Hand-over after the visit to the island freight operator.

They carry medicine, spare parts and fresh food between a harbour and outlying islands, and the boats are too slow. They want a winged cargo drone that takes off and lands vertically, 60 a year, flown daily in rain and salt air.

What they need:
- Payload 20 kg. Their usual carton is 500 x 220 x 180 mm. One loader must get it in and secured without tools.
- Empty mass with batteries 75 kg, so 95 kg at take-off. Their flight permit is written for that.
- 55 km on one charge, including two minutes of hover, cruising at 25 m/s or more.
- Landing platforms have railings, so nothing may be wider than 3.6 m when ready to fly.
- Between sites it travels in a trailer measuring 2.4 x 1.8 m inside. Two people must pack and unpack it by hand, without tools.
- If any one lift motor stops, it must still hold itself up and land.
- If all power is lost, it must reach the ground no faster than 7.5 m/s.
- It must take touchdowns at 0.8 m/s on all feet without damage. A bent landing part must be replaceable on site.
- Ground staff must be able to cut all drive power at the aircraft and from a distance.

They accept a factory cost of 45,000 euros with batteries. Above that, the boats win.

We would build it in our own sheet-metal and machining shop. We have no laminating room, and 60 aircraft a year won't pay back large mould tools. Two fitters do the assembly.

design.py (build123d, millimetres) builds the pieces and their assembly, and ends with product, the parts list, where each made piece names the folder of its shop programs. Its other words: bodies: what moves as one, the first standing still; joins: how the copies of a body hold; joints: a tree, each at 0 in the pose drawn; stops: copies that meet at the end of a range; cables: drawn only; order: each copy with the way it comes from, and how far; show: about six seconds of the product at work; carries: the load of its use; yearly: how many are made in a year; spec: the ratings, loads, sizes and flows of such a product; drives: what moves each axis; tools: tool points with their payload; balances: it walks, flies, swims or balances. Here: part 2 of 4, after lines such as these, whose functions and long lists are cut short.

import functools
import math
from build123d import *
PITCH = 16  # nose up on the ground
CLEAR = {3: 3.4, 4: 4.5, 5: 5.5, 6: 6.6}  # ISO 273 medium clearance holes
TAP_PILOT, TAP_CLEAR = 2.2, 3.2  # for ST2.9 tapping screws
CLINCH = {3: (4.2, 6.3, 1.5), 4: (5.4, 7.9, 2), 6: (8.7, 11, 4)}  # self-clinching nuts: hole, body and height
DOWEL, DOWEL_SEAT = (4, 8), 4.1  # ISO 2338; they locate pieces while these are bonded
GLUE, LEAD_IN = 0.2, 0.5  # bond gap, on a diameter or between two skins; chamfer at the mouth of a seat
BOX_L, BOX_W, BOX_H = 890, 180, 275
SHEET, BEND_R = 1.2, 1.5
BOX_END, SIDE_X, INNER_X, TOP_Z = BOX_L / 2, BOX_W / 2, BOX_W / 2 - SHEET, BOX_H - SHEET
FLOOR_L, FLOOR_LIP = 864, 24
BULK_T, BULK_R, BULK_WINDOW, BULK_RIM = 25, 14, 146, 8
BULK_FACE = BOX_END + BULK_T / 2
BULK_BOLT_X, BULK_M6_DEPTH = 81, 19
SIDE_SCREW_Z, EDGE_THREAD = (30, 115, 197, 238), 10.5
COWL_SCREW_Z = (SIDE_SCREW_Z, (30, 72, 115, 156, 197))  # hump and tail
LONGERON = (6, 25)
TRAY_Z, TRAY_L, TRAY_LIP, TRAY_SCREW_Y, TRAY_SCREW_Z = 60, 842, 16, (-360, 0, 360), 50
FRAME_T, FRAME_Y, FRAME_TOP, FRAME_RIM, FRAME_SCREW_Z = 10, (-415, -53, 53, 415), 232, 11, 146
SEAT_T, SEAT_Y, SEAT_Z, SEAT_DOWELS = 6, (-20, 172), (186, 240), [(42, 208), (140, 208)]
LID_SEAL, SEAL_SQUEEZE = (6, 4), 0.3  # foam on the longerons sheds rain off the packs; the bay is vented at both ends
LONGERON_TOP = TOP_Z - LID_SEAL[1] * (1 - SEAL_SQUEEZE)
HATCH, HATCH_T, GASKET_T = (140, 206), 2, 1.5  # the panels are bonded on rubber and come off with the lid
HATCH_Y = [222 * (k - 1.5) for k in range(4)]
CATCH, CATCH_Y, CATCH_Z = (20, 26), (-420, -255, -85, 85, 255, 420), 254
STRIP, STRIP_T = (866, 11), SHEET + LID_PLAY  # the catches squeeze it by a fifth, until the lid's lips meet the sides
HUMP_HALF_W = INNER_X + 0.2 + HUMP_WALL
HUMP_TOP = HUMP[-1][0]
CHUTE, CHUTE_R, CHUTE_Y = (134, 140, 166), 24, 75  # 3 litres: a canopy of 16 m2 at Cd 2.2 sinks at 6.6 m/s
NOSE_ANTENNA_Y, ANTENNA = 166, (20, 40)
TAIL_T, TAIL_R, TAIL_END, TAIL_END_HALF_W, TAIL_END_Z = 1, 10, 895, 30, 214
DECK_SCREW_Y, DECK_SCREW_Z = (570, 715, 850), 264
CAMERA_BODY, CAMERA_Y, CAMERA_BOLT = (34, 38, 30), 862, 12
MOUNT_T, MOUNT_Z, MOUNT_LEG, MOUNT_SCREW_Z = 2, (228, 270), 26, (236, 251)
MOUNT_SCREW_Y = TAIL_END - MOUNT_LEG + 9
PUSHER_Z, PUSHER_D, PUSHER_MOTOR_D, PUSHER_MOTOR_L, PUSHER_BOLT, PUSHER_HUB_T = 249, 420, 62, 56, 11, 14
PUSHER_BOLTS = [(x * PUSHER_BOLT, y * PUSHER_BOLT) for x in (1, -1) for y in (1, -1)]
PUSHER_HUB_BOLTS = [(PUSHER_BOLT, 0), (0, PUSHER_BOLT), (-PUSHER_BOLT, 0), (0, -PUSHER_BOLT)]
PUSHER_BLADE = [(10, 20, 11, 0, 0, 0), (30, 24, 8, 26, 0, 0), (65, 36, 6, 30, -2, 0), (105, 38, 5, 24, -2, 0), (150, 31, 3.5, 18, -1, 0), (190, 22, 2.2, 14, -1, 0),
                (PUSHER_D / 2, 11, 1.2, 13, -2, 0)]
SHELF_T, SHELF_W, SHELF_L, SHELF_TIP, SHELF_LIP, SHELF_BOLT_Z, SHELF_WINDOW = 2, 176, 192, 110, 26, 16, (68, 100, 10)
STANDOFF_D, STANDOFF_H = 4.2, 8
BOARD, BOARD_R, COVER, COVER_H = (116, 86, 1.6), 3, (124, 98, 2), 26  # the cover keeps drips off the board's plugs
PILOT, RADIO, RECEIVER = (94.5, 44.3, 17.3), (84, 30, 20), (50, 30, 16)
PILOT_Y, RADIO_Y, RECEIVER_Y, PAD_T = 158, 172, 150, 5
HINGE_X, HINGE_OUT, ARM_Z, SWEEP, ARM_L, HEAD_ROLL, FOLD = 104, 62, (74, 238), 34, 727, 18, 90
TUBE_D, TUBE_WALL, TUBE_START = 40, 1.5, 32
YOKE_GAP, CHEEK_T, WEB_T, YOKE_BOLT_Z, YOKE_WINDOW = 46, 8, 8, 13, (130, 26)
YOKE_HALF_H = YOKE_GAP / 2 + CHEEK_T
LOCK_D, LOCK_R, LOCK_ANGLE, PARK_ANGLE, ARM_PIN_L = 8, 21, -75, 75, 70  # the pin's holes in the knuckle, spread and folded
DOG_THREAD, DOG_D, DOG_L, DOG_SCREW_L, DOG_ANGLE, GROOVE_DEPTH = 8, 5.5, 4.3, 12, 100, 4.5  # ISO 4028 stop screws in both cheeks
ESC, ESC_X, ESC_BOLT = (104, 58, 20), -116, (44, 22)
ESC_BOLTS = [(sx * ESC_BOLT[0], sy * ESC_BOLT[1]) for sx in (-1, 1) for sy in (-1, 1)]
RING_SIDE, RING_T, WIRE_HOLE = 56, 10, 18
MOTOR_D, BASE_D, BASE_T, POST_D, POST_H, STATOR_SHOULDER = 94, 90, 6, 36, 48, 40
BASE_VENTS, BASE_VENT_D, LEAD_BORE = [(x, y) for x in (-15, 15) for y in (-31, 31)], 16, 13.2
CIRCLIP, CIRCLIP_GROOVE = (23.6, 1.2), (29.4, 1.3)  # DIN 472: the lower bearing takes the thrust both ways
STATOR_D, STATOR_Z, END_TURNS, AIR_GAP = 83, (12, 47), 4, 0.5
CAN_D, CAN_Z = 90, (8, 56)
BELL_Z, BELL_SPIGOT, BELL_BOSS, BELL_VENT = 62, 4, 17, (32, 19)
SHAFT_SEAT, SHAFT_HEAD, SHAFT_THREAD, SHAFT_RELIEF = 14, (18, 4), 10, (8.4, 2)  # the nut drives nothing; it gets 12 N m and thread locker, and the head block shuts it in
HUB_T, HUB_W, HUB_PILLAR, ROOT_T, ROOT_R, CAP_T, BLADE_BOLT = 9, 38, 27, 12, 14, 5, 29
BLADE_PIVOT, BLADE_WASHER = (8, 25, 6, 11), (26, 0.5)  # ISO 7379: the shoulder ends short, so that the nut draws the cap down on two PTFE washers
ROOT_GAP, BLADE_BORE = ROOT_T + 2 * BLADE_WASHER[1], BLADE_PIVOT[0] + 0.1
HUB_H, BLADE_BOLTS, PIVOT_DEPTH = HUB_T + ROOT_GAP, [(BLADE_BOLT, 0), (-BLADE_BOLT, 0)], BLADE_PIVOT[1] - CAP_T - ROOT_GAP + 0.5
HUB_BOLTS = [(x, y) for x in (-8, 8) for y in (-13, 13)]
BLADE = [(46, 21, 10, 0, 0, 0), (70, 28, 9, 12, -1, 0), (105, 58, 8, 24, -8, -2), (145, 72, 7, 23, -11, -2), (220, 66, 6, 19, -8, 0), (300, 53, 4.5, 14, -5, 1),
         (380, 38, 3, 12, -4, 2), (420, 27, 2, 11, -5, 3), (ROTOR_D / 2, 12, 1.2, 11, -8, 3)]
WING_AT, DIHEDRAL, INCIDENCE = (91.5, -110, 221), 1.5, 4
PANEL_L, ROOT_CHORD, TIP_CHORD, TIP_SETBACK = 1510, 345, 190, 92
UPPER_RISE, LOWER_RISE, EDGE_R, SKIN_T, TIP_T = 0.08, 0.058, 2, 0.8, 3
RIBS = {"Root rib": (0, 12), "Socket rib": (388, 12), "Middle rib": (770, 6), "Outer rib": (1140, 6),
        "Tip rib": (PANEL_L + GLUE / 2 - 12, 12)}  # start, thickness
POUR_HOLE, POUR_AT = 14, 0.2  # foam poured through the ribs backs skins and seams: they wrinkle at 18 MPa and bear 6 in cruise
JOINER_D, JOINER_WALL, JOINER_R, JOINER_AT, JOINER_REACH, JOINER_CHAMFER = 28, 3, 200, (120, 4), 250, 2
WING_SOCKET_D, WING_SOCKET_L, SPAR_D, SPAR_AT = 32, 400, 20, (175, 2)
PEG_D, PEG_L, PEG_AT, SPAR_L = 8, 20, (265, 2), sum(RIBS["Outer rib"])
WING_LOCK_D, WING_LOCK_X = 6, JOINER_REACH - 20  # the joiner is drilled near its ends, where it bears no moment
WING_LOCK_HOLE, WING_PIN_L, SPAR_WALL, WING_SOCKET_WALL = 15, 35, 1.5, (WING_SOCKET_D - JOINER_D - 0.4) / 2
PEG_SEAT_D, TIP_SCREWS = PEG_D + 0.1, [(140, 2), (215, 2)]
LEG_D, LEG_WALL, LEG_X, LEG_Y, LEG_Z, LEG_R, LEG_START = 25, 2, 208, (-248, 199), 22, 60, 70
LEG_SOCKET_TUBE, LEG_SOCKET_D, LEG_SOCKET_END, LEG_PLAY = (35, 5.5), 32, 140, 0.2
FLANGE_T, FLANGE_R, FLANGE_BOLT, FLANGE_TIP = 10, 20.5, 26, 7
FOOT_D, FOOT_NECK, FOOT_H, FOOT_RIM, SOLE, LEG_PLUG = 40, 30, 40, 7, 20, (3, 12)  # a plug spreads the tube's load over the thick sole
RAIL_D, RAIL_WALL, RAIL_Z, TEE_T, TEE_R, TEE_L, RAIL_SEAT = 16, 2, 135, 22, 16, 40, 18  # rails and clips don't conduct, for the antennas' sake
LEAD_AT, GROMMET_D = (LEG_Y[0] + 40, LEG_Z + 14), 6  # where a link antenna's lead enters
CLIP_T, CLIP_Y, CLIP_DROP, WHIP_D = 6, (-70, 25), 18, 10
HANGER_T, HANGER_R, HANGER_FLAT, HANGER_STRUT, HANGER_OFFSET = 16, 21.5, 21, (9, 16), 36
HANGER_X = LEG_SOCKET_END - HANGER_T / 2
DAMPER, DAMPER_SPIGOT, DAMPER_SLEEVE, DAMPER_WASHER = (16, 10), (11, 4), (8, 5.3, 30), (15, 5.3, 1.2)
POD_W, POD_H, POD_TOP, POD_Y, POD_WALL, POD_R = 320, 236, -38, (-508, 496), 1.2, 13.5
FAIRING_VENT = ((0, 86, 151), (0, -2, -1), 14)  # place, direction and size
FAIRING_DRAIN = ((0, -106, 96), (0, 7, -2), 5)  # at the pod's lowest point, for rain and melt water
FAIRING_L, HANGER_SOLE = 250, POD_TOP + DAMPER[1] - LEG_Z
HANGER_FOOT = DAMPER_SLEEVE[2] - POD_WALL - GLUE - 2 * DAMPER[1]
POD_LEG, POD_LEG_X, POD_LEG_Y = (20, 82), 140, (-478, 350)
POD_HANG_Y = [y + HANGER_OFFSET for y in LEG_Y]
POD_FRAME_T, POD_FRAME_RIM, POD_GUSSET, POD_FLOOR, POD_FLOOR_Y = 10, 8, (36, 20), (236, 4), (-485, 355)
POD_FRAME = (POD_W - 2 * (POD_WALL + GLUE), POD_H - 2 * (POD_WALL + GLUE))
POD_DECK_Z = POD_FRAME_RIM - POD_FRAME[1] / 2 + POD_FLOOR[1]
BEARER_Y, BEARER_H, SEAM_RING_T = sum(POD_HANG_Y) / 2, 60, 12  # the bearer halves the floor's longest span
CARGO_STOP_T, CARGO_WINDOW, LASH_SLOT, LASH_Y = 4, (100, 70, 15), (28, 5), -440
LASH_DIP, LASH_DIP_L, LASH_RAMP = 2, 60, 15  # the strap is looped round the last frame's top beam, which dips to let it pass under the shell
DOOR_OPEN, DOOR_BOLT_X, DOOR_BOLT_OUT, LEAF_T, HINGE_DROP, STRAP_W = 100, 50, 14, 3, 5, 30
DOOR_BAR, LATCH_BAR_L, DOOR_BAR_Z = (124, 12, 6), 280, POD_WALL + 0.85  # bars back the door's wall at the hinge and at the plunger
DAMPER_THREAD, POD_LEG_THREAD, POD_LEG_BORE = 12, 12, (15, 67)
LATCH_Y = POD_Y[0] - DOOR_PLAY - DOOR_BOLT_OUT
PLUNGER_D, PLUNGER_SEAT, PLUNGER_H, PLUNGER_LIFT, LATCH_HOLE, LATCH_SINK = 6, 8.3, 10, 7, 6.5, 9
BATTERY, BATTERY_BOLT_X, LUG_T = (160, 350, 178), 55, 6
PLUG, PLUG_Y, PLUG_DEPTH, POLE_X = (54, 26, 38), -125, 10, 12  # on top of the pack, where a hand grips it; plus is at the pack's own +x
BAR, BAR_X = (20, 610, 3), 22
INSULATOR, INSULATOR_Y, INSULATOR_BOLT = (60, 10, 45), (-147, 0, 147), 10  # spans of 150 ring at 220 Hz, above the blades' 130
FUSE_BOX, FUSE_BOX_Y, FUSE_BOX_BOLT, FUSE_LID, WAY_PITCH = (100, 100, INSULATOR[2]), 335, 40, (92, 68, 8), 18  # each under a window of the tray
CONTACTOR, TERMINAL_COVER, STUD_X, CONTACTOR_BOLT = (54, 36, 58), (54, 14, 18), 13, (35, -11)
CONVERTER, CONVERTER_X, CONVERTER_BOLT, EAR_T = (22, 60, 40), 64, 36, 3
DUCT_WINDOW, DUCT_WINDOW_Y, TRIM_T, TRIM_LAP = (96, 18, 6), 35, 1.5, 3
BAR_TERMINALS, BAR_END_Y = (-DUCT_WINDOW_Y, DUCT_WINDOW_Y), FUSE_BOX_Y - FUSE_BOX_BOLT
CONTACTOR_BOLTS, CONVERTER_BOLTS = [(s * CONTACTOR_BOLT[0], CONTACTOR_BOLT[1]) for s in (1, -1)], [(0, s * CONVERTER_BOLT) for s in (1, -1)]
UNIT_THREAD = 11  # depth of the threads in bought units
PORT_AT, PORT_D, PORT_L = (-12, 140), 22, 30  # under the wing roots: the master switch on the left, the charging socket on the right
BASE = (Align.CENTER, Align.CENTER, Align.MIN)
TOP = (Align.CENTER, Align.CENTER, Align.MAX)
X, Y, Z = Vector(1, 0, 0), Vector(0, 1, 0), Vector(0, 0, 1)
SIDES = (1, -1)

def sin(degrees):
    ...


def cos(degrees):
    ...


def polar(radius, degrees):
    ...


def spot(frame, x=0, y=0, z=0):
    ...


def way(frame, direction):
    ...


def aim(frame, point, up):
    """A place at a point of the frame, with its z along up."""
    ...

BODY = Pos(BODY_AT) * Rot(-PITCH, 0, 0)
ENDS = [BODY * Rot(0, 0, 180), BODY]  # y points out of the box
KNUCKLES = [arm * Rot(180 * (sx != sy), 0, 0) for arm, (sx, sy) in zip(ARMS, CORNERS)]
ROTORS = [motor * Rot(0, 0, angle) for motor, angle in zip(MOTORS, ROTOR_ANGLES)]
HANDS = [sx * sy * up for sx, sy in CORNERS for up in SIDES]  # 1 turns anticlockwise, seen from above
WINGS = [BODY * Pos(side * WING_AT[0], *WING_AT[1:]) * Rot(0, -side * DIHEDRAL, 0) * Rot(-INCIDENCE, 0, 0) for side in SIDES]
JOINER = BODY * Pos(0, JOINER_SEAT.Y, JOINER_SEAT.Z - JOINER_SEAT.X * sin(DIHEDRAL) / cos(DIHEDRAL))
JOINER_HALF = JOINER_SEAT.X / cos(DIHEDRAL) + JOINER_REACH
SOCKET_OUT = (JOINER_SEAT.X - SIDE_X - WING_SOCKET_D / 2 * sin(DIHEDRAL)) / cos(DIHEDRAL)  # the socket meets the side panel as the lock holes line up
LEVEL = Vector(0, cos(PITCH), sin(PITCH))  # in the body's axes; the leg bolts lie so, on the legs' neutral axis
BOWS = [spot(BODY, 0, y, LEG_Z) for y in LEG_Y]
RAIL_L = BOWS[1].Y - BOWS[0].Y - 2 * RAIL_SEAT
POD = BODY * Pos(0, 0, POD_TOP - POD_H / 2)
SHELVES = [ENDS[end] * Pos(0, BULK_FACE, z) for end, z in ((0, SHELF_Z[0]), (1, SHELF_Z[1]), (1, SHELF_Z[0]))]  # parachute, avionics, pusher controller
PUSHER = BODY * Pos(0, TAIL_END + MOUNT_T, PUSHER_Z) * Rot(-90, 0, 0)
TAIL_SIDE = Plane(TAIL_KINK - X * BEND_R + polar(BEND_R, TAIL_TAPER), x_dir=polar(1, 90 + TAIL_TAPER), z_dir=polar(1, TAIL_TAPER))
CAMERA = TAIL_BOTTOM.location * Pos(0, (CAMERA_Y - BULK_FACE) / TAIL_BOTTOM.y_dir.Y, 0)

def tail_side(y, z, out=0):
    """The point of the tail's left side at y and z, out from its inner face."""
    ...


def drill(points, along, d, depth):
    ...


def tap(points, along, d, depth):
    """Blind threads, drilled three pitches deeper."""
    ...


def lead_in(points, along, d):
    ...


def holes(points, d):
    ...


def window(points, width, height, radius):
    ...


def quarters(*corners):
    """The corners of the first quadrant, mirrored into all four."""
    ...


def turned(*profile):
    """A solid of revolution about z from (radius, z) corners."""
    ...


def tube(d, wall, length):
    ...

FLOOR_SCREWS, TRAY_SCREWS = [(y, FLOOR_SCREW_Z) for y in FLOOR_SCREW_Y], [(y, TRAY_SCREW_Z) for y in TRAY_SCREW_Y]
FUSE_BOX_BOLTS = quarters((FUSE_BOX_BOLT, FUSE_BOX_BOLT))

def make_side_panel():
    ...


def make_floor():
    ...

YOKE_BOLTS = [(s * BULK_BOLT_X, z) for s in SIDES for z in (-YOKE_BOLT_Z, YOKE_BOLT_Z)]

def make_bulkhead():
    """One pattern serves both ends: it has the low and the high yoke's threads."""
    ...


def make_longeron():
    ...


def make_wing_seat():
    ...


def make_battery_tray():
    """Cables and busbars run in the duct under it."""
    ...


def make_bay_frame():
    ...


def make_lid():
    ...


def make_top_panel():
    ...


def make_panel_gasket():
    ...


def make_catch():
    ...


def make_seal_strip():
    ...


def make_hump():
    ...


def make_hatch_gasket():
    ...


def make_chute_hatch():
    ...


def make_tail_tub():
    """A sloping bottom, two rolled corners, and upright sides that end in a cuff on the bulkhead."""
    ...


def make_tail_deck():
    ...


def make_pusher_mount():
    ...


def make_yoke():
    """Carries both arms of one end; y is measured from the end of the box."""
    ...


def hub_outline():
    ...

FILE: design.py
def make_rotor_hub():
    with BuildPart() as part:
        extrude(hub_outline(), amount=HUB_T)
        Box(HUB_PILLAR, HUB_W, HUB_H, align=BASE)
        drill([(0, 0)], Z, SHAFT_HEAD[0], HUB_H)
        lead_in([(0, 0)], Z, SHAFT_HEAD[0])
        drill(HUB_BOLTS, Z, CLEAR[4], HUB_H)
        drill(BLADE_BOLTS, Z, CLEAR[6], HUB_T)
        drill([(*p, HUB_T) for p in BLADE_BOLTS], -Z, BLADE_BORE, PIVOT_DEPTH)
    return part.part


def make_hub_cap():
    with BuildPart() as part:
        extrude(hub_outline(), amount=CAP_T)
        drill(HUB_BOLTS, Z, CLEAR[4], CAP_T)
        drill(BLADE_BOLTS, Z, BLADE_BORE, CAP_T)
    return part.part


def blade_body(rows, hand):
    """Lofted along x through twisted sections; it thrusts toward +z."""
    with BuildPart() as part:
        for radius, chord, thick, twist, lead, rise in rows:
            with BuildSketch(Plane.YZ.offset(radius).location * Pos(hand * lead, rise) * Rot(0, 0, hand * twist)):
                with BuildLine():
                    for s in SIDES:
                        Spline((-chord / 2, 0), (hand * chord / 10, s * thick / 2), (chord / 2, 0))
                make_face()
        loft()
    return part.part


def make_blade(hand=1):
    with BuildPart() as part:
        with BuildSketch():
            with Locations(BLADE_BOLTS[0]):
                Circle(ROOT_R)
                Rectangle(20, 24, align=(Align.MIN, Align.CENTER))
            holes(BLADE_BOLTS[:1], BLADE_BORE)
        extrude(amount=ROOT_T / 2, both=True)
        add(blade_body(BLADE, hand))
    return part.part


def make_stator():
    low, high = STATOR_Z
    with BuildPart() as part:
        with BuildSketch(Plane.XY.offset(low)):
            Circle(STATOR_D / 2)
            with PolarLocations(STATOR_D / 2, 24):
                Rectangle(8, 2.4, mode=Mode.SUBTRACT)
            holes([(0, 0)], POST_D)
        extrude(amount=high - low)
        below, above = low - END_TURNS, high + END_TURNS
        add(turned((26, below + 1), (27, below), (38, below), (39, below + 1), (39, above - 1), (38, above), (27, above), (26, above - 1)))
    return part.part


def make_magnet_ring():
    with BuildPart() as part:
        with Locations((0, 0, CAN_Z[0])):
            add(tube(MOTOR_D, (MOTOR_D - CAN_D) / 2, CAN_Z[1] - CAN_Z[0]))
        with BuildSketch(Plane.XY.offset(STATOR_Z[0])):
            with PolarLocations(STATOR_D / 2 + AIR_GAP, 28):
                Rectangle(3.5, 7.5, align=(Align.MIN, Align.CENTER))
        extrude(amount=STATOR_Z[1] - STATOR_Z[0])
    return part.part


# ---------------------------------------------------------------- wing
def planform(x):
    """The chord at x, and how far back its nose lies."""
    return ROOT_CHORD + (TIP_CHORD - ROOT_CHORD) * x / PANEL_L, TIP_SETBACK * x / PANEL_L


def foil(x, rise, wall=0, until=1):
    """Points of one surface at x, from the leading edge aft, wall under the outside; the trailing edge is round."""
    chord, nose = planform(x)

    def surface(s):  # NACA four-digit thickness
        return Vector(nose + (chord - EDGE_R) * s, rise * chord * (2.969 * s**0.5 - 1.26 * s - 3.516 * s**2 + 2.843 * s**3 - 1.036 * s**4) + EDGE_R * s)

    def under(s):
        return surface(s) + (surface(s + 1e-6) - surface(s)).normalized().cross(Z) * wall

    return [(nose + wall, 0), *[tuple(under(until * (k / 12) ** 2))[:2] for k in range(1, 13)]], (nose + chord - wall, 0)


def skin_section(x, rise, wall=0):
    points, tail = foil(x, rise, wall)
    with BuildSketch(Plane.YZ.offset(x)) as sketch:
        with BuildLine():
            add(Edge.make_spline([Vector(p) for p in points], parameters=list(range(13))))
            RadiusArc(points[-1], tail, 1.15 * (EDGE_R - wall))
            Line(tail, points[0])
        make_face()
    return sketch.sketch


def skin_body(rise, wall=0, past=0):
    with BuildPart() as part:
        loft([skin_section(x, rise, wall) for x in (-past, PANEL_L + past)], ruled=True)
    return part.part


def make_wing_skin(side=1, up=1):
    """Crown up, as it is formed; a lower skin is turned over about y."""
    rise = UPPER_RISE if up > 0 else LOWER_RISE
    with BuildPart() as part:
        add(skin_body(rise))
        add(skin_body(rise, SKIN_T, past=5), mode=Mode.SUBTRACT)
        if up > 0:
            drill([(WING_LOCK_X, JOINER_AT[0], 0)], Z, WING_LOCK_HOLE, 50)
        if side * up < 0:
            mirror(about=Plane.YZ, mode=Mode.REPLACE)
    return part.part


def rib_outline(x, wall, until):
    """A rib under the skins stops short of both edges."""
    (nose, _, *upper), (_, _, *lower) = foil(x, UPPER_RISE, wall, until)[0], [(y, -z) for y, z in foil(x, LOWER_RISE, wall, until)[0]]
    with BuildSketch(Plane.YZ) as sketch:
        with BuildLine():
            for points in (upper, lower):
                add(Edge.make_spline([Vector(p) for p in points], parameters=list(range(len(points)))))
            Line(upper[-1], lower[-1])
            if wall:
                Line(upper[0], lower[0])
            else:
                ThreePointArc(upper[0], nose, lower[0])
        make_face()
    return sketch.sketch


def pour_hole(x):
    chord, nose = planform(x)
    return nose + POUR_AT * chord, SPAR_AT[1]


def make_rib(name):
    start, thick = RIBS[name]
    with BuildPart() as part:
        extrude(rib_outline(start + thick, SKIN_T + GLUE / 4, 0.88), amount=thick / 2, both=True)
        seats = [(SPAR_AT, SPAR_D + GLUE), (pour_hole(start), POUR_HOLE)] * (start < SPAR_L)
        seats += [(JOINER_AT, WING_SOCKET_D + GLUE)] * (start < WING_SOCKET_L)
        seats += [(PEG_AT, PEG_SEAT_D)] * (name == "Root rib") + [(at, TAP_PILOT) for at in TIP_SCREWS] * (name == "Tip rib")
        for at, d in seats:
            drill([(-thick / 2, *at)], X, d, thick)
    return part.part


def make_wing_core(side=1):
    """Poured with the bonded panel in its jig; a waxed plug keeps the lock pin's well free."""
    with BuildPart() as part:
        add([skin_body(UPPER_RISE, SKIN_T), skin_body(LOWER_RISE, SKIN_T).mirror(Plane.XY)])
        for start, thick in RIBS.values():
            with BuildSketch(Plane.YZ.offset(start)):
                Rectangle(3 * ROOT_CHORD, ROOT_CHORD)
                if start < SPAR_L:
                    holes([pour_hole(start)], POUR_HOLE - GLUE)
            extrude(amount=thick, mode=Mode.SUBTRACT)
        drill([(0, *SPAR_AT)], X, SPAR_D + GLUE, SPAR_L)
        drill([(0, *JOINER_AT)], X, WING_SOCKET_D + GLUE, WING_SOCKET_L)
        drill([(WING_LOCK_X, JOINER_AT[0], -50)], Z, WING_LOCK_HOLE, 100)
        if side < 0:
            mirror(about=Plane.YZ, mode=Mode.REPLACE)
    return part.part


def make_wing_tip():
    with BuildPart() as part:
        extrude(rib_outline(PANEL_L, 0, 1), amount=TIP_T / 2, both=True)
        drill([(-TIP_T / 2, *at) for at in TIP_SCREWS], X, TAP_CLEAR, TIP_T)
    return part.part


WING_LOCKS = [wing * Pos(side * WING_LOCK_X, JOINER_AT[0], JOINER_AT[1] + WING_SOCKET_D / 2) for wing, side in zip(WINGS, SIDES)]


def make_wing_socket():
    with BuildPart() as part:
        with Locations((0, 0, -SOCKET_OUT)):
            add(tube(WING_SOCKET_D, WING_SOCKET_WALL, SOCKET_OUT + WING_SOCKET_L))
        drill([(0, WING_SOCKET_D / 2, WING_LOCK_X)], -Y, WING_LOCK_D + 0.2, WING_SOCKET_D)
    return part.part


def make_spar():
    return tube(SPAR_D, SPAR_WALL, SPAR_L)


JOINER_HOLES = [JOINER.inverse() * lock for lock in WING_LOCKS]


def make_joiner():
    tip = Vector(JOINER_HALF * cos(DIHEDRAL), 0, JOINER_HALF * sin(DIHEDRAL))
    with BuildPart() as part:
        with BuildLine() as path:
            FilletPolyline((-tip.X, 0, tip.Z), (0, 0, 0), tip, radius=JOINER_R)
        with BuildSketch(Plane(tip, z_dir=tip)):
            Circle(JOINER_D / 2)
            holes([(0, 0)], JOINER_D - 2 * JOINER_WALL)
        sweep(path=path.wire())
        chamfer([edge for edge in part.edges().filter_by(GeomType.CIRCLE) if abs(edge.radius - JOINER_D / 2) < 0.01 and abs(edge.arc_center.X) > tip.X - 1], JOINER_CHAMFER)
        for hole in JOINER_HOLES:
            drill([hole.position], way(hole, -Z), WING_LOCK_D + 0.2, WING_SOCKET_D)
    return part.part


# ---------------------------------------------------------------- legs
def leg_drop(end):
    return BOWS[end].Z - SOLE - LEG_PLUG[0]


def make_leg(end=0):
    with BuildPart() as part:
        with BuildLine() as path:
            FilletPolyline((LEG_START, 0, 0), (LEG_X, 0, 0), (LEG_X, 0, -leg_drop(end)), radius=LEG_R)
        with BuildSketch(Plane.YZ.offset(LEG_START)):
            Circle(LEG_D / 2)
            holes([(0, 0)], LEG_D - 2 * LEG_WALL)
        sweep(path=path.wire())
        drill([(HANGER_X, -LEG_D / 2, 0)], Y, CLEAR[5], LEG_D)
    return part.part


FLANGE_X = INNER_X - FLANGE_T / 2


def make_leg_socket():
    """A tube across the box; the flanges stand against its shoulders, and the legs against the ends of its bores."""
    outer, inner = LEG_SOCKET_TUBE[0] / 2, LEG_SOCKET_TUBE[0] / 2 - LEG_SOCKET_TUBE[1]
    neck, seat, shoulder, end = LEG_SOCKET_D / 2, (LEG_D + LEG_PLAY) / 2, INNER_X - FLANGE_T, LEG_SOCKET_END
    with BuildPart() as part:
        with BuildSketch():
            Polygon((0, inner), (LEG_START, inner), (LEG_START, seat), (end - LEAD_IN, seat), (end, seat + LEAD_IN), (end, neck - LEAD_IN), (end - LEAD_IN, neck),
                    (shoulder, neck), (shoulder, outer), (0, outer), align=None)
            mirror(about=Plane.YZ)
        revolve(axis=Axis.X)
        drill([X * s * HANGER_X - LEVEL * neck for s in SIDES], LEVEL, CLEAR[5], LEG_SOCKET_D)
        drill([(s * FLANGE_X, 0, 0) for s in SIDES], Z, DOWEL_SEAT, neck)
    return part.part


def make_socket_flange():
    with BuildPart() as part:
        with BuildSketch(Plane.YZ):
            lean = math.degrees(math.acos((FLANGE_R - FLANGE_TIP) / FLANGE_BOLT))
            Polygon(*quarters(tuple(X * FLANGE_BOLT + polar(FLANGE_TIP, lean))[:2], tuple(polar(FLANGE_R, lean))[:2]), align=None)
            Circle(FLANGE_R)
            with Locations(*[(s * FLANGE_BOLT, 0) for s in SIDES]):
                Circle(FLANGE_TIP)
            holes([(0, 0)], LEG_SOCKET_D + GLUE)
        extrude(amount=FLANGE_T / 2, both=True)
        drill([(-FLANGE_T / 2, s * FLANGE_BOLT, 0) for s in SIDES], X, 5, FLANGE_T)
        drill([(0, 0, 0)], Z, DOWEL_SEAT, FLANGE_R)
    return part.part


def make_foot():
    bore = LEG_D / 2 - 0.15  # grips the leg
    with BuildPart() as part:
        add(turned((0, 0), (FOOT_D / 2, 0), (FOOT_D / 2 - 0.5, FOOT_RIM), (FOOT_NECK / 2 + 1, FOOT_H - 12), (FOOT_NECK / 2, FOOT_H), (bore, FOOT_H),
                   (bore, SOLE), (0, SOLE)))
    return part.part


def tee_outline():
    with BuildSketch() as sketch:
        Circle(TEE_R)
        Rectangle(TEE_T, TEE_L, align=(Align.CENTER, Align.MIN))
        fillet([v for v in sketch.vertices() if 0 < v.Y < TEE_R], 6)
    return sketch.sketch


def make_rail_tee():
    with BuildPart() as part:
        extrude(tee_outline(), amount=TEE_T / 2, both=True)
        drill([(0, 0, -TEE_T / 2)], Z, LEG_D + GLUE, TEE_T)
        drill([(0, RAIL_SEAT, 0)], Y, RAIL_D + 0.25, TEE_L)
        lead_in([(0, TEE_L, 0)], -Y, RAIL_D + 0.25)
        for s in SIDES:
            lead_in([(0, 0, s * TEE_T / 2)], -s * Z, LEG_D + GLUE)
    return part.part


def make_rail():
    return tube(RAIL_D, RAIL_WALL, RAIL_L)


def make_antenna_clip():
    with BuildPart() as part:
        with BuildSketch(Plane.XZ):
            Circle(RAIL_D / 2 + 5)
            with Locations((0, -CLIP_DROP)):
                Circle(WHIP_D / 2 + 5)
            holes([(0, 0)], RAIL_D + GLUE)
            holes([(0, -CLIP_DROP)], WHIP_D + GLUE)
        extrude(amount=CLIP_T / 2, both=True)
    return part.part


def hanger_outline():
    (front, back), toe, step = HANGER_STRUT, HANGER_OFFSET + DAMPER[0] / 2 + 1, HANGER_SOLE + HANGER_FOOT
    with BuildSketch() as sketch:
        Circle(HANGER_R)
        Rectangle(2 * HANGER_FLAT, 3 * HANGER_R, rotation=PITCH, mode=Mode.INTERSECT)
        Polygon((0, 0), (front, HANGER_SOLE), (toe, HANGER_SOLE), (toe, step), (back, step), (front, 0), align=None)
        fillet([v for v in sketch.vertices() if HANGER_SOLE + 1 < v.Y < -HANGER_R * cos(45) and v.X < toe - 1], 5.5)
    return sketch.sketch


def make_hanger():
    """A collar on the leg socket's end, under the leg's bolt; its foot carries a mount of the pod."""
    bore = LEG_SOCKET_D + LEG_PLAY
    with BuildPart() as part:
        with BuildSketch(Plane.YZ):
            add(hanger_outline())
            holes([(0, 0)], bore)
        extrude(amount=HANGER_T / 2, both=True)
        for s in SIDES:
            lead_in([(s * HANGER_T / 2, 0, 0)], -s * X, bore)
        drill([-LEVEL * HANGER_FLAT], LEVEL, CLEAR[5], 2 * HANGER_FLAT)
        drill([(0, HANGER_OFFSET, HANGER_SOLE)], Z, DAMPER_SPIGOT[0], HANGER_FOOT)
    return part.part


# ---------------------------------------------------------------- pod
def make_pod_shell():
    """One sheet, bent hot round a form; the seam lies on top, under the strap."""
    with BuildPart() as part:
        with BuildSketch(Plane.XZ.offset(-POD_Y[0])):
            RectangleRounded(POD_W, POD_H, POD_R)
            window([(0, 0)], POD_W - 2 * POD_WALL, POD_H - 2 * POD_WALL, POD_R - POD_WALL)
            with Locations((0, POD_H / 2)):
                Rectangle(1, 10, mode=Mode.SUBTRACT)
        extrude(amount=POD_Y[0] - POD_Y[1])
        drill([(s * HANGER_X, y, POD_H / 2) for s in SIDES for y in POD_HANG_Y], -Z, DAMPER_SLEEVE[0] + 0.5, POD_WALL)
        drill([(s * POD_LEG_X, y, -POD_H / 2) for s in SIDES for y in POD_LEG_Y], Z, CLEAR[5], POD_WALL)
        drill([(s * DOOR_BOLT_X, POD_LEG_Y[0], -POD_H / 2) for s in SIDES], Z, CLEAR[4], POD_WALL)
    return part.part


def make_pod_frame():
    (w, h), (wide, high) = (size / 2 for size in POD_FRAME), POD_GUSSET
    with BuildPart() as part:
        with BuildSketch(Plane.XZ):
            RectangleRounded(*POD_FRAME, POD_R - POD_WALL)
            corner = [(w - POD_FRAME_RIM, h - high - 14), (w - wide + 6, h - high + 4), (w - wide, h - POD_FRAME_RIM)]
            Polygon(*quarters(*corner), align=None, mode=Mode.SUBTRACT)
            with Locations((0, h - POD_FRAME_RIM - LASH_DIP / 2)):
                Trapezoid(LASH_DIP_L, LASH_DIP, LASH_RAMP, rotation=180)
            window([(0, h - LASH_DIP + LASH_SLOT[1] / 2)], *LASH_SLOT, 2)
        extrude(amount=POD_FRAME_T / 2, both=True)
        tap([(s * HANGER_X, 0, h) for s in SIDES], -Z, 5, DAMPER_THREAD)
        tap([(s * POD_LEG_X, 0, -h) for s in SIDES], Z, 5, POD_LEG_THREAD)
        drill([(s * DOOR_BOLT_X, 0, -h) for s in SIDES], Z, 4, POD_FRAME_RIM)
    return part.part


def pod_hoop():
    with BuildSketch() as sketch:
        RectangleRounded(*POD_FRAME, POD_R - POD_WALL)
        window([(0, 0)], *[size - 2 * POD_FRAME_RIM for size in POD_FRAME], POD_R)
    return sketch.sketch


def make_floor_bearer():
    with BuildPart() as part:
        with BuildSketch(Plane.XZ):
            add(pod_hoop())
            split(bisect_by=Plane.XZ.offset(POD_FRAME[1] / 2 - BEARER_H))
        extrude(amount=POD_FRAME_T / 2, both=True)
    return part.part


def make_seam_ring():
    with BuildPart() as part:
        with BuildSketch(Plane.XZ):
            add(pod_hoop())
        extrude(amount=SEAM_RING_T / 2, both=True)
    return part.part


def make_cargo_stop():
    """It stands on the floor and leans on the last frame; its notch clears the strap."""
    with BuildPart() as part:
        with BuildSketch(Plane.XZ):
            RectangleRounded(*POD_FRAME, POD_R - POD_WALL)
            split(bisect_by=Plane.XZ.offset(-POD_DECK_Z), keep=Keep.BOTTOM)
            window(quarters((POD_W / 4 - 5, POD_H / 5)), *CARGO_WINDOW)
            window([(0, POD_FRAME[1] / 2)], LASH_SLOT[0], 2 * (POD_FRAME_RIM + LASH_SLOT[1]), 2)
        extrude(amount=-CARGO_STOP_T)
    return part.part


def fairing_body(wall=0):
    """An ogive of rounded rectangles along z."""
    with BuildPart() as part:
        for k in range(11):
            t, sizes = k / 10, []
            for size, taper, swell, power in ((POD_W, 0.06, 0.83, 2.2), (POD_H, 0.05, 0.81, 2.2)):
                slope = size / 2 * (taper + swell * power * t ** (power - 1)) / FAIRING_L
                sizes.append(size * (1 - taper * t - swell * t**power) - 2 * wall * math.hypot(1, slope))
            with BuildSketch(Plane.XY.offset(t * FAIRING_L)):
                RectangleRounded(*sizes, POD_R - wall)
        loft()
        if wall:
            split(bisect_by=Plane.XY.offset(FAIRING_L - wall), keep=Keep.BOTTOM)
    return part.part


def make_pod_fairing(openings=(FAIRING_VENT, FAIRING_DRAIN)):
    with BuildPart() as part:
        add(fairing_body())
        add(fairing_body(POD_WALL), mode=Mode.SUBTRACT)
        for at, along, d in openings:
            drill([at], along, d, 10)
    return part.part


DOOR_HOLES = [((0, POD_H / 2, DOOR_BOLT_OUT), -Y, LATCH_SINK), *[((s * DOOR_BOLT_X, -POD_H / 2, DOOR_BOLT_OUT), Y, CLEAR[4]) for s in SIDES]]


def make_pod_door():
    with BuildPart() as part:
        add(make_pod_fairing([FAIRING_VENT]))
        for at, along, d in DOOR_HOLES:
            drill([at], along, d, 6)
    return part.part


def make_pod_strap():
    with BuildPart() as part:
        with BuildSketch():
            with Locations((0, LATCH_Y - 10)):
                RectangleRounded(STRAP_W, POD_Y[1] - LATCH_Y + 10, 6, align=(Align.CENTER, Align.MIN))
            holes([(0, LATCH_Y)], PLUNGER_SEAT)
        extrude(amount=SHEET)
    return part.part


def make_pod_floor():
    with BuildPart() as part:
        with BuildSketch():
            with Locations((0, sum(POD_FLOOR_Y) / 2)):
                RectangleRounded(POD_FLOOR[0], POD_FLOOR_Y[1] - POD_FLOOR_Y[0], 8)
            window([(0, LASH_Y)], *LASH_SLOT, 2)
        extrude(amount=POD_FLOOR[1])
    return part.part


def make_pod_leg():
    r, length, bore, deep = POD_LEG[0] / 2, POD_LEG[1], POD_LEG_BORE[0] / 2, POD_LEG_BORE[1]
    return turned((bore, -length), (r - 1, -length), (r, 1 - length), (r, 0), (CLEAR[5] / 2, 0), (CLEAR[5] / 2, deep - length), (bore, deep - length))


def make_door_bar():
    with BuildPart() as part:
        Box(*DOOR_BAR, align=BASE)
        drill([(s * DOOR_BOLT_X, 0) for s in SIDES], Z, 4, DOOR_BAR[2])
    return part.part


def make_latch_bar():
    """The countersink leads the plunger in."""
    with BuildPart() as part:
        Box(LATCH_BAR_L, *DOOR_BAR[1:], align=TOP)
        CounterSinkHole(LATCH_HOLE / 2, LATCH_SINK / 2, DOOR_BAR[2], 90)
    return part.part


# ---------------------------------------------------------------- power and avionics
def make_busbar():
    with BuildPart() as part:
        with BuildSketch():
            RectangleRounded(*BAR[:2], 3)
            holes([(0, y) for y in INSULATOR_Y], CLEAR[4])
            holes([(0, s * BAR_END_Y) for s in SIDES], CLEAR[6])
            holes([(0, y) for y in BAR_TERMINALS], CLINCH[6][0])
        extrude(amount=BAR[2])
    return part.part


def make_insulator():
    with BuildPart() as part:
        Box(*INSULATOR, align=BASE)
        tap([(s * BAR_X, 0, INSULATOR[2]) for s in SIDES], -Z, 4, EDGE_THREAD)
        tap([(s * INSULATOR_BOLT, 0, 0) for s in SIDES], Z, 4, EDGE_THREAD)
    return part.part


def make_interface_board():
    with BuildPart() as part:
        with BuildSketch():
            RectangleRounded(*BOARD[:2], BOARD_R)
            holes(ESC_BOLTS, 3.2)
        extrude(amount=BOARD[2])
    return part.part


def make_board_cover():
    with BuildPart() as part:
        with BuildSketch():
            RectangleRounded(*COVER[:2], 6)
            holes(ESC_BOLTS, CLEAR[3])
        extrude(amount=COVER[2])
    return part.part


def make_damping_pad():
    with BuildPart() as part:
        with BuildSketch():
            RectangleRounded(PILOT[0] - 4, PILOT[1] - 4, 4)
            window([(0, 0)], PILOT[0] - 28, PILOT[1] - 26, 4)
        extrude(amount=PAD_T)
    return part.part


def case(size, radius=3, threads=(), d=4):
    """A bought unit's housing, with threads in its underside."""
    with BuildPart() as part:
        with BuildSketch():
            RectangleRounded(*size[:2], radius)
        extrude(amount=size[2])
        chamfer(part.edges().group_by(Axis.Z)[-1], 1)
        if threads:
            drill(threads, Z, d, UNIT_THREAD)
    return part.part


def make_controller():
    with BuildPart() as part:
        add(case(ESC))
        with Locations((0, 0, ESC[2])):
            with GridLocations(0, 7, 1, 5):
                Box(ESC[0] - 28, 2, 2, align=TOP, mode=Mode.SUBTRACT)  # cooling ribs
        drill(ESC_BOLTS, Z, CLEAR[3], ESC[2])
        drill([(*p, ESC[2]) for p in ESC_BOLTS], -Z, 6.5, 3)
    return part.part


BATTERY_BOLTS = [(sx * BATTERY_BOLT_X, sy * (FRAME_Y[3] - FRAME_Y[2]) / 2) for sx in SIDES for sy in SIDES]


def plug_outline(tight=0):
    """Two cut corners key it."""
    with BuildSketch() as sketch:
        Rectangle(PLUG[0] - 2 * tight, PLUG[1] - 2 * tight)
        chamfer(sketch.vertices().group_by(Axis.Y)[-1], 7)
    return sketch.sketch


def make_battery():
    with BuildPart() as part:
        add(case(BATTERY, 8))
        with Locations((0, 0, FRAME_TOP - TRAY_Z)):
            Box(2 * BATTERY_BOLT_X + 20, FRAME_Y[3] - FRAME_Y[2] + FRAME_T, LUG_T, align=BASE)
        drill([(*p, BATTERY[2]) for p in BATTERY_BOLTS], -Z, CLEAR[5], LUG_T)
        with Locations((0, 0, BATTERY[2])):
            Box(24, 150, 24, align=BASE)  # handle
            Box(24, 120, 16, align=BASE, mode=Mode.SUBTRACT)
        with BuildSketch(Plane.XY.offset(BATTERY[2])):
            with Locations((0, PLUG_Y)):
                add(plug_outline(0.04))
        extrude(amount=-PLUG_DEPTH, mode=Mode.SUBTRACT)
    return part.part


def make_battery_plug():
    with BuildPart() as part:
        extrude(plug_outline(), amount=PLUG[2])
    return part.part


def make_contactor():
    with BuildPart() as part:
        add(case(CONTACTOR, 8))
        with BuildSketch():
            with Locations((0, CONTACTOR_BOLT[1])):
                SlotCenterToCenter(2 * CONTACTOR_BOLT[0], 12)
            holes(CONTACTOR_BOLTS, CLEAR[4])
        extrude(amount=EAR_T)
        with Locations((0, 0, CONTACTOR[2])):
            add(case(TERMINAL_COVER))
    return part.part

def make_converter():
    with BuildPart() as part:
        add(case(CONVERTER))
        with BuildSketch():
            SlotCenterToCenter(2 * CONVERTER_BOLT, 12, rotation=90)
            holes(CONVERTER_BOLTS, CLEAR[4])
        extrude(amount=EAR_T)
    return part.part


FUSE_BOX_TERMINALS = [(s * BAR_X, -FUSE_BOX_BOLT) for s in SIDES]


def make_fuse_box():
    """The bars are bolted on its top; the leads leave its far end, each from a terminal of its own.
    The bar at its own +x feeds the upper row, the other the lower. Fuses are bolted into the row that carries plus, solid links into the other."""
    with BuildPart() as part:
        add(case(FUSE_BOX, 6, FUSE_BOX_BOLTS))
        with Locations((0, (FUSE_LID[0] - FUSE_LID[1]) / 2, FUSE_BOX[2])):
            add(case(FUSE_LID))
        drill([(*p, FUSE_BOX[2]) for p in FUSE_BOX_TERMINALS], -Z, 6, UNIT_THREAD)
    return part.part


def make_master_switch():
    r = PORT_D / 2
    with BuildPart() as part:
        add(turned((0, -PORT_L), (r, -PORT_L), (r, 0), (r + 2.5, 0), (r + 2.5, 1.5), (r + 1, 3), (0, 3)))
        with Locations((0, 0, 3)):
            Box(2, 9, 6, align=TOP, mode=Mode.SUBTRACT)  # keyway
    return part.part


def make_charging_socket():
    r = PORT_D / 2
    return turned((0, -PORT_L), (r, -PORT_L), (r, 0), (r + 2.5, 0), (r + 2.5, 2), (r, 2), (r, 5), (r - 1, 6), (0, 6))


def make_antenna():
    r, h = ANTENNA[0] / 2, ANTENNA[1]
    return turned((0, -9), (4, -9), (4, 0), (r + 3, 0), (r + 3, 5), (r, 9), (r - 0.5, h - 3), (r - 3, h), (0, h))


def make_stop_switch():
    return turned((0, -24), (6, -24), (6, 0), (9, 0), (9, 4), (7, 4), (7, 9), (0, 10))


def make_whip():
    return turned((0, -70), (WHIP_D / 2, -70), (WHIP_D / 2, 80), (WHIP_D / 2 - 2, 84), (0, 84))


def make_camera():
    with BuildPart() as part:
        add(case(CAMERA_BODY, 4, [(0, s * CAMERA_BOLT) for s in SIDES], 3))
        with Locations(*[(0, s * 8, CAMERA_BODY[2]) for s in SIDES]):
            Cylinder(6, 4, align=BASE)
    return part.part


def make_lamp():
    bore = TUBE_D / 2 - TUBE_WALL - GLUE / 2
    return turned((0, -10), (bore, -10), (bore, 0), (21, 0), (21, 5), (15, 10), (8, 13), (0, 14))


def make_pusher_stator():
    with BuildPart() as part:
        add(turned((0, 0), (27, 0), (29, 3), (29, 9), (26, 9), (26, 42), (4.05, 42), (4.05, 14), (0, 14)))
        drill(PUSHER_BOLTS, Z, 4, 8)
    return part.part


def make_pusher_bell():
    r, top = PUSHER_MOTOR_D / 2, PUSHER_MOTOR_L
    with BuildPart() as part:
        add(turned((0, 14), (4, 14), (4, 44), (26.5, 44), (26.5, 10), (r, 10), (r, top - 10), (17, top), (4, top), (4, top + 6), (0, top + 6)))
        drill([(*p, top) for p in PUSHER_HUB_BOLTS], -Z, 3, 8)
    return part.part


def make_pusher_propeller():
    with BuildPart() as part:
        Cylinder(17, PUSHER_HUB_T)
        with PolarLocations(0, 2):
            add(blade_body(PUSHER_BLADE, 1))
        Hole(4.05)
        drill([(*p, PUSHER_HUB_T / 2) for p in PUSHER_HUB_BOLTS], -Z, CLEAR[3], PUSHER_HUB_T)
    return part.part


def make_damper():
    (r, h), (spigot, deep), bore = (DAMPER[0] / 2, DAMPER[1]), (DAMPER_SPIGOT[0] / 2, DAMPER_SPIGOT[1]), DAMPER_SLEEVE[0] / 2
    return turned((bore, -deep), (spigot, -deep), (spigot, 0), (r, 0), (r, h - 1), (r - 1, h), (bore, h))


def make_hinge_leaf(moving=False):
    """Half of the door's stop hinge, about x."""
    under, width = HINGE_DROP - LEAF_T, 2 * DOOR_BOLT_X + 24
    bolt = (LATCH_Y if moving else POD_LEG_Y[0]) - POD_Y[0]
    reach = math.copysign(1, bolt)
    with BuildPart() as part:
        with BuildSketch(Plane.YZ):
            Polygon((reach * 5, under), (bolt + reach * 8, under), (bolt + reach * 8, HINGE_DROP), (reach * 5, HINGE_DROP), align=None)
        extrude(amount=width / 2, both=True)
        for start, length in [(-20, 40)] if moving else [(-40.1, 20), (20.1, 20)]:
            with BuildSketch(Plane.YZ.offset(start)):
                Circle(4.5)
                Polygon((0, under), (reach * 6, under), (reach * 6, HINGE_DROP - 0.6), (0, HINGE_DROP - 0.6), align=None)
                if not moving:
                    face = [tuple(polar(along, 180 + DOOR_OPEN) + polar(under, 90 + DOOR_OPEN))[:2] for along in (3, 10)]
                    Polygon(*face, (9, -6), (9, under), (0, under), align=None)
                holes([(0, 0)], 4.1 if moving else 4)
            extrude(amount=length)
        if not moving:
            Cylinder(2, 80.2, rotation=(0, 90, 0))
        drill([(s * DOOR_BOLT_X, bolt, under) for s in SIDES], Z, CLEAR[4], LEAF_T)
    return part.part


# ---------------------------------------------------------------- standard parts
def make_lock_pin(d, length):
    r, neck, head = d / 2 - 0.03, d / 2 + 2, d / 2 + 4
    return turned((0, -length), (r - 0.6, -length), (r, 1 - length), (r, 0), (neck, 0), (neck, 11), (head, 13), (head, 16), (2.5, 16), (2.5, 18), (0, 18))


def make_circlip():
    (bore, thick), outer, lug = CIRCLIP, CIRCLIP_GROOVE[0] / 2, 2.3
    eyes = [polar(outer - lug, s * 22) for s in SIDES]
    with BuildPart() as part:
        with BuildSketch():
            Circle(outer)
            holes([(0, 0)], bore)
            Polygon((0, 0), *[tuple(2 * eye)[:2] for eye in eyes[::-1]], align=None, mode=Mode.SUBTRACT)
            with Locations(*[0.99 * eye for eye in eyes]):
                Circle(lug)
            holes(eyes, 2)
        extrude(amount=thick)
    return part.part


def make_grommet():
    r, bore = GROMMET_D / 2, 1.5
    return turned((bore, -2 * SHEET), (r + 1, -2 * SHEET), (r + 1, -SHEET), (r, -SHEET), (r, 0), (r + 1, 0), (r + 1, SHEET), (bore, SHEET))


def make_lead_bush():
    r, bore = BASE_VENT_D / 2 + 0.1, LEAD_BORE / 2
    return turned((bore, 0), (r, 0), (r, BASE_T), (r + 1, BASE_T), (r + 1, BASE_T + 1), (bore, BASE_T + 1))


def make_tube_bush():
    return tube(WIRE_HOLE + 0.2, 1.1, 11.5)


def make_edge_trim():
    def rim(margin):
        return [size + k * margin for size, k in zip(DUCT_WINDOW, (2, 2, 1))]

    with BuildPart() as part:
        with BuildSketch(Plane.XY.offset(TRIM_T)):
            RectangleRounded(*rim(TRIM_LAP))
            window([(0, 0)], *rim(-TRIM_T))
        extrude(amount=-SHEET - 2 * TRIM_T)
        with BuildSketch():
            RectangleRounded(*rim(2 * TRIM_LAP))
            window([(0, 0)], *DUCT_WINDOW)
        extrude(amount=-SHEET, mode=Mode.SUBTRACT)
    return part.part


def make_leg_plug():
    (head, shank), r, ribs = LEG_PLUG, LEG_D / 2, LEG_D / 2 - LEG_WALL + 0.02
    return turned((0, -head), (r, -head), (r, 0), (ribs, 0), (ribs, shank - 1), (ribs - 1, shank), (0, shank))


def make_cover_spacer():
    with BuildPart() as part:
        add(make_nut(3, 5.5, COVER_H))
        Cylinder(1.5, COVER_H - UNIT_THREAD, align=BASE)
        Cylinder(1.5, 6, align=TOP)
    return part.part


def make_shoulder_screw():
    d, length, thread, tail = BLADE_PIVOT
    r, tip = d / 2 - 0.015, -length - tail
    with BuildPart() as part:
        add(turned((0, tip), (thread / 2 - 0.6, tip), (thread / 2, tip + 0.6), (thread / 2, -length), (r, -length), (r, 0), (6.5, 0), (6.5, 5), (6, 5.5), (0, 5.5)))
        with BuildSketch(Plane.XY.offset(5.5)):
            RegularPolygon(2, 6, major_radius=False)
        extrude(amount=-3.3, mode=Mode.SUBTRACT)
    return part.part


def make_thumb_screw(d=5, length=16):
    """Its knurled head stands on a collar, clear of the pack."""
    r = d / 2
    return turned((0, -length), (r - 0.6, -length), (r, 0.6 - length), (r, 0), (5, 0), (5, 5), (10, 5), (10, 11), (9, 12), (0, 12))


def make_lid_seal():
    with BuildPart() as part:
        Box(LID_SEAL[0], FLOOR_L, LID_SEAL[1], align=BASE)
    return part.part


def make_stop_screw():
    r, dog, shoulder = DOG_THREAD / 2, DOG_D / 2, DOG_L - DOG_SCREW_L
    with BuildPart() as part:
        add(turned((0, -DOG_SCREW_L), (dog, -DOG_SCREW_L), (dog, shoulder), (r, shoulder + 1), (r, -0.6), (r - 0.6, 0), (0, 0)))
        with BuildSketch():
            RegularPolygon(2, 6, major_radius=False)
        extrude(amount=-3, mode=Mode.SUBTRACT)
    return part.part


def make_clinch_nut(d):
    shank, body, high = CLINCH[d]
    return turned((d / 2, -0.9), (shank / 2, -0.9), (shank / 2, 0), (body / 2, 0), (body / 2, high), (d / 2, high))


def make_plunger_body():
    bore, seat = PLUNGER_D / 2 + 0.05, PLUNGER_SEAT / 2 + 0.045  # the shank is knurled
    return turned((bore, -SHEET), (seat, -SHEET), (seat, 0), (5.2, 0), (5.2, PLUNGER_H), (bore, PLUNGER_H))


def make_plunger_pin():
    r, top = PLUNGER_D / 2, PLUNGER_H + 5
    return turned((0, -PLUNGER_LIFT), (r - 0.6, -PLUNGER_LIFT), (r, 0.6 - PLUNGER_LIFT), (r, PLUNGER_H), (6.4, PLUNGER_H), (6.4, top - 1), (5.4, top), (0, top))


def make_dowel(d, length):
    return turned((0, 0), (0.4 * d, 0), (d / 2, 0.1 * d), (d / 2, length - 0.1 * d), (0.4 * d, length), (0, length))


@functools.cache
def make_screw(standard):
    kind, size = standard.split()
    d, length = map(float, size.lstrip("M").split("x"))
    head, high, key = {"ISO4762": {3: (5.5, 3, 2.5), 4: (7, 4, 3), 5: (8.5, 5, 4), 6: (10, 6, 5)},
                       "ISO7380": {3: (5.7, 1.65, 2), 4: (7.6, 2.2, 2.5), 5: (9.5, 2.75, 3), 6: (10.5, 3.3, 4)}, "TAPPING": {2.9: (5.5, 2.4, 2)}}[kind][d]
    crown = [(head / 2, 0.9 * high), (0.45 * head, high)] if kind == "ISO4762" else [(head / 2, 0.15 * high), (0.4 * head, 0.65 * high), (0.65 * key, high)]
    with BuildPart() as part:
        add(turned((0, -length), (0.39 * d, -length), (d / 2, 0.12 * d - length), (d / 2, 0), (head / 2, 0), *crown, (0, high)))
        with BuildSketch(Plane.XY.offset(high)):
            RegularPolygon(key / 2, 6, major_radius=False)
        extrude(amount=-0.55 * high, mode=Mode.SUBTRACT)
    return part.part


def make_nut(d, flats, height, collar=0):
    with BuildPart() as part:
        with BuildSketch():
            RegularPolygon(flats / 2, 6, major_radius=False)
        extrude(amount=height)
        if collar:
            Cylinder(0.47 * flats, height + collar, align=BASE)
        Hole(d / 2)
    return part.part


def numbers(name, which):
    return [f"{name}-{k}" for k in (range(1, which + 1) if isinstance(which, int) else which)]


def share(name, k, each=1):
    """The copies of a piece that belong to the k-th arm, motor, wing or end."""
    return numbers(name, range(k * each + 1, k * each + each + 1))


# Standard fasteners, grade 10.9 in black zinc flake for the sea air; each that has no lock nut gets thread locker, but for those of the lid
SCREWS = {
    "Panel screw": "ISO7380 M4x10", "Floor screw": "ISO7380 M3x6", "Tray screw": "ISO7380 M3x6", "Socket screw": "ISO7380 M5x10", "Busbar screw": "ISO7380 M4x12",
    "Duct screw": "ISO7380 M4x10", "Terminal screw": "ISO7380 M6x12", "Bridle screw": "ISO4762 M6x25", "Pod leg screw": "ISO4762 M5x25",
    "Unit screw": "ISO7380 M4x8", "Yoke screw": "ISO4762 M6x25", "Shelf screw": "ISO4762 M4x10", "Board screw": "ISO4762 M3x8", "Cowl screw": "ISO7380 M4x10",
    "Deck screw": "ISO7380 M3x5", "Mount screw": "ISO7380 M3x10", "Camera screw": "ISO7380 M3x8", "Pusher screw": "ISO7380 M4x8",
    "Propeller screw": "ISO4762 M3x20", "Leg bolt": "ISO4762 M5x50",
    "Catch screw": "ISO7380 M4x10", "Cross bolt": "ISO4762 M5x55", "Motor screw": "ISO4762 M5x16",
    "Controller screw": "ISO4762 M3x25",
    "Hub screw": "ISO4762 M4x35", "Tip screw": "TAPPING 2.9x9.5", "Hanger screw": "ISO4762 M5x40", "Hinge screw": "ISO7380 M4x12",
}
ARM_LOCKS = [Location(spot(knuckle, *polar(LOCK_R, LOCK_ANGLE)), BODY.orientation) * Pos(0, 0, YOKE_HALF_H) for knuckle in KNUCKLES]
STOP_SCREWS = [spot(BODY.inverse() * knuckle, *polar(LOCK_R, DOG_ANGLE)) for knuckle in KNUCKLES]
DOOR_LOCK = POD * Pos(0, LATCH_Y, POD_H / 2 + SHEET)
UPPER_SKIN, LOWER_SKIN = (Rot(0, turn, 0) * Pos(0, 0, GLUE / 2) for turn in (0, 180))
TRAY = BODY * Pos(0, 0, TRAY_Z)
BATTERIES = [end * Pos(0, (FRAME_Y[2] + FRAME_Y[3]) / 2, TRAY_Z) for end in ENDS[::-1]]
HUMP_PLACE = ENDS[0] * Pos(0, BULK_FACE, 0)
ON_SHELF = [shelf * Pos(0, CHUTE_Y, z) for shelf, z in zip(SHELVES, (SHELF_T, STANDOFF_H, STANDOFF_H))]
HATCH_PLACE = HUMP_PLACE * Pos(0, CHUTE_Y, HUMP_TOP)
FUSE_BOXES = [end * Pos(0, FUSE_BOX_Y, SHEET) for end in ENDS]
PIVOTS = [rotor * Pos(*p, BELL_Z) for rotor in ROTORS for p in BLADE_BOLTS]
PROPELLER = PUSHER * Pos(0, 0, PUSHER_MOTOR_L + PUSHER_HUB_T / 2)
FEET = [(side * LEG_X, bow.Y) for bow in BOWS for side in SIDES]
RAILS = [Pos(side * LEG_X, (BOWS[0].Y + BOWS[1].Y) / 2, RAIL_Z) for side in SIDES]
HANGERS = [BODY * Pos(side * HANGER_X, y, LEG_Z) for y in LEG_Y for side in SIDES]
DAMPERS = [hanger * Pos(0, HANGER_OFFSET, HANGER_SOLE) for hanger in HANGERS]
FLANGES = [BODY * Pos(side * FLANGE_X, y, LEG_Z) for y in LEG_Y for side in SIDES]
POD_LEGS = [POD * Pos(side * POD_LEG_X, y, -POD_H / 2) for y in POD_LEG_Y for side in SIDES]
BRIDLES = [HUMP_PLACE * Pos(side * BULK_BOLT_X, 0, ARM_Z[1]) * Rot(0, 180 * (side < 0), 0) for side in SIDES]
TAIL_OUT = [Vector(side * TAIL_SIDE.z_dir.X, TAIL_SIDE.z_dir.Y, 0) for side in SIDES]


def tail_screw(side, y, z, out):
    point = tail_side(y, z, out)
    return aim(BODY, (side * point.X, point.Y, z), TAIL_OUT[side < 0])


def screws(name, places):
    return [place * make_screw(SCREWS[name]) for place in places]


def copies(piece, places):
    return [place * piece for place in places]


def across(frame, x, points):
    """Places on both sides of the frame, facing out."""
    return [aim(frame, (side * x, y, z), side * X) for side in SIDES for y, z in points]


def blades(hand):
    return copies(make_blade(hand), [rotor * Pos(0, 0, BELL_Z + HUB_T + ROOT_GAP / 2) * Rot(180 * (k % 2), 0, 0) * Rot(0, 0, turn)
        for k, rotor in enumerate(ROTORS) if HANDS[k] == hand for turn in (0, 180)])


def ribs(name):
    start, thick = RIBS[name]
    return copies(make_rib(name), [wing * Pos(side * (start + thick / 2), 0, 0) for wing, side in zip(WINGS, SIDES)])


def along_span(piece, x, at):
    return copies(piece, [wing * Plane((side * x, *at), x_dir=side * Y, z_dir=side * X).location for wing, side in zip(WINGS, SIDES)])


if __name__ == "__main__":
    assembly = Compound(children=[
        BODY * make_floor(),  # Floor-1
        *copies(make_side_panel(), [BODY * Pos(s * (SIDE_X - SHEET / 2), 0, 0) for s in SIDES]),  # Side panel
        *copies(make_longeron(), [BODY * Pos(s * (INNER_X - LONGERON[0] / 2), 0, LONGERON_TOP) for s in SIDES]),  # Longeron
        *copies(make_lid_seal(), [BODY * Pos(s * (INNER_X - LONGERON[0] / 2), 0, LONGERON_TOP) for s in SIDES]),  # Lid seal
        *copies(make_wing_seat(), [BODY * Pos(s * (INNER_X - SEAT_T / 2), 0, 0) for s in SIDES]),  # Wing seat
        *copies(make_bulkhead(), [end * Pos(0, BOX_END, 0) for end in ENDS]),  # Bulkhead
        TRAY * make_battery_tray(),  # Battery tray-1
        *copies(make_bay_frame(), [BODY * Pos(0, y, 0) for y in FRAME_Y]),  # Bay frame
        *screws("Panel screw", across(BODY, SIDE_X, [*[(s * (BOX_END - BULK_T / 4), z) for s in SIDES for z in SIDE_SCREW_Z], *[(y, FRAME_SCREW_Z) for y in FRAME_Y]])),  # Panel screw
        *screws("Floor screw", across(BODY, SIDE_X, FLOOR_SCREWS)),  # Floor screw
        *copies(make_clinch_nut(3), [p * Rot(180, 0, 0) for p in across(BODY, INNER_X - SHEET, FLOOR_SCREWS)]),  # Floor nut
        *screws("Tray screw", across(BODY, SIDE_X, TRAY_SCREWS)),  # Tray screw
        *copies(make_clinch_nut(3), [p * Rot(180, 0, 0) for p in across(BODY, INNER_X - SHEET, TRAY_SCREWS)]),  # Tray nut
        *copies(make_dowel(*DOWEL), across(BODY, SIDE_X - DOWEL[1], SEAT_DOWELS)),  # Seat dowel
        *copies(make_grommet(), across(BODY, SIDE_X, [LEAD_AT])),  # Grommet
        *copies(make_seal_strip(), [BODY * Pos(s * (SIDE_X + STRIP_T / 2), 0, CATCH_Z) for s in SIDES]),  # Seal strip
        BODY * Pos(0, 0, BOX_H) * make_lid(),  # Lid-1
        *copies(make_panel_gasket(), [BODY * Pos(0, y, BOX_H) for y in HATCH_Y]),  # Panel gasket
        *copies(make_top_panel(), [BODY * Pos(0, y, BOX_H + GASKET_T) for y in HATCH_Y]),  # Top panel
        *copies(make_catch(), [BODY * Pos(s * (SIDE_X + STRIP_T + SHEET / 2), y, CATCH_Z) for s in SIDES for y in CATCH_Y]),  # Catch
        *screws("Catch screw", across(BODY, SIDE_X + STRIP_T + SHEET, [(y, CATCH_Z) for y in CATCH_Y])),  # Catch screw
        *copies(make_yoke(), [end * Pos(0, BOX_END, z) for end, z in zip(ENDS, ARM_Z)]),  # Yoke
        *screws("Yoke screw", [aim(end, (x, BULK_FACE + WEB_T, z0 + z), Y) for end, z0 in zip(ENDS, ARM_Z) for x, z in YOKE_BOLTS]),  # Yoke screw
        HUMP_PLACE * Rot(0, 0, 90) * make_hump(),  # Hump-1
        HATCH_PLACE * make_hatch_gasket(),  # Hatch gasket-1
        HATCH_PLACE * Pos(0, 0, GASKET_T) * make_chute_hatch(),  # Parachute hatch-1
        BODY * make_tail_tub(),  # Tail tub-1
        BODY * make_tail_deck(),  # Tail deck-1
        BODY * make_pusher_mount(),  # Pusher mount-1
        *screws("Cowl screw", [p for end, x, row in zip(ENDS, (HUMP_HALF_W, INNER_X + TAIL_T), COWL_SCREW_Z) for p in across(end, x, [(BOX_END + BULK_T / 4, z) for z in row])]),  # Cowl screw
        *screws("Deck screw", [tail_screw(s, y, DECK_SCREW_Z, 2 * TAIL_T) for s in SIDES for y in DECK_SCREW_Y]),  # Deck screw
        *copies(make_clinch_nut(3), [tail_screw(s, y, DECK_SCREW_Z, 0) * Rot(180, 0, 0) for s in SIDES for y in DECK_SCREW_Y]),  # Deck nut
        *screws("Mount screw", [tail_screw(s, MOUNT_SCREW_Y, z, TAIL_T) for s in SIDES for z in MOUNT_SCREW_Z]),  # Mount screw
        *copies(make_nut(3, 5.5, 2.4, 1.5), [tail_screw(s, MOUNT_SCREW_Y, z, -MOUNT_T) * Rot(180, 0, 0) for s in SIDES for z in MOUNT_SCREW_Z]),  # Mount nut
        PUSHER * make_pusher_stator(),  # Pusher stator-1
        PUSHER * make_pusher_bell(),  # Pusher bell-1
        *screws("Pusher screw", [aim(PUSHER, (*p, -MOUNT_T), -Z) for p in PUSHER_BOLTS]),  # Pusher screw
        PROPELLER * Rot(180, 0, 0) * make_pusher_propeller(),  # Pusher propeller-1
        *screws("Propeller screw", [PROPELLER * Pos(*p, PUSHER_HUB_T / 2) for p in PUSHER_HUB_BOLTS]),  # Propeller screw
        BODY * CAMERA * Pos(0, 0, -TAIL_T) * Rot(180, 0, 0) * make_camera(),  # Landing camera-1
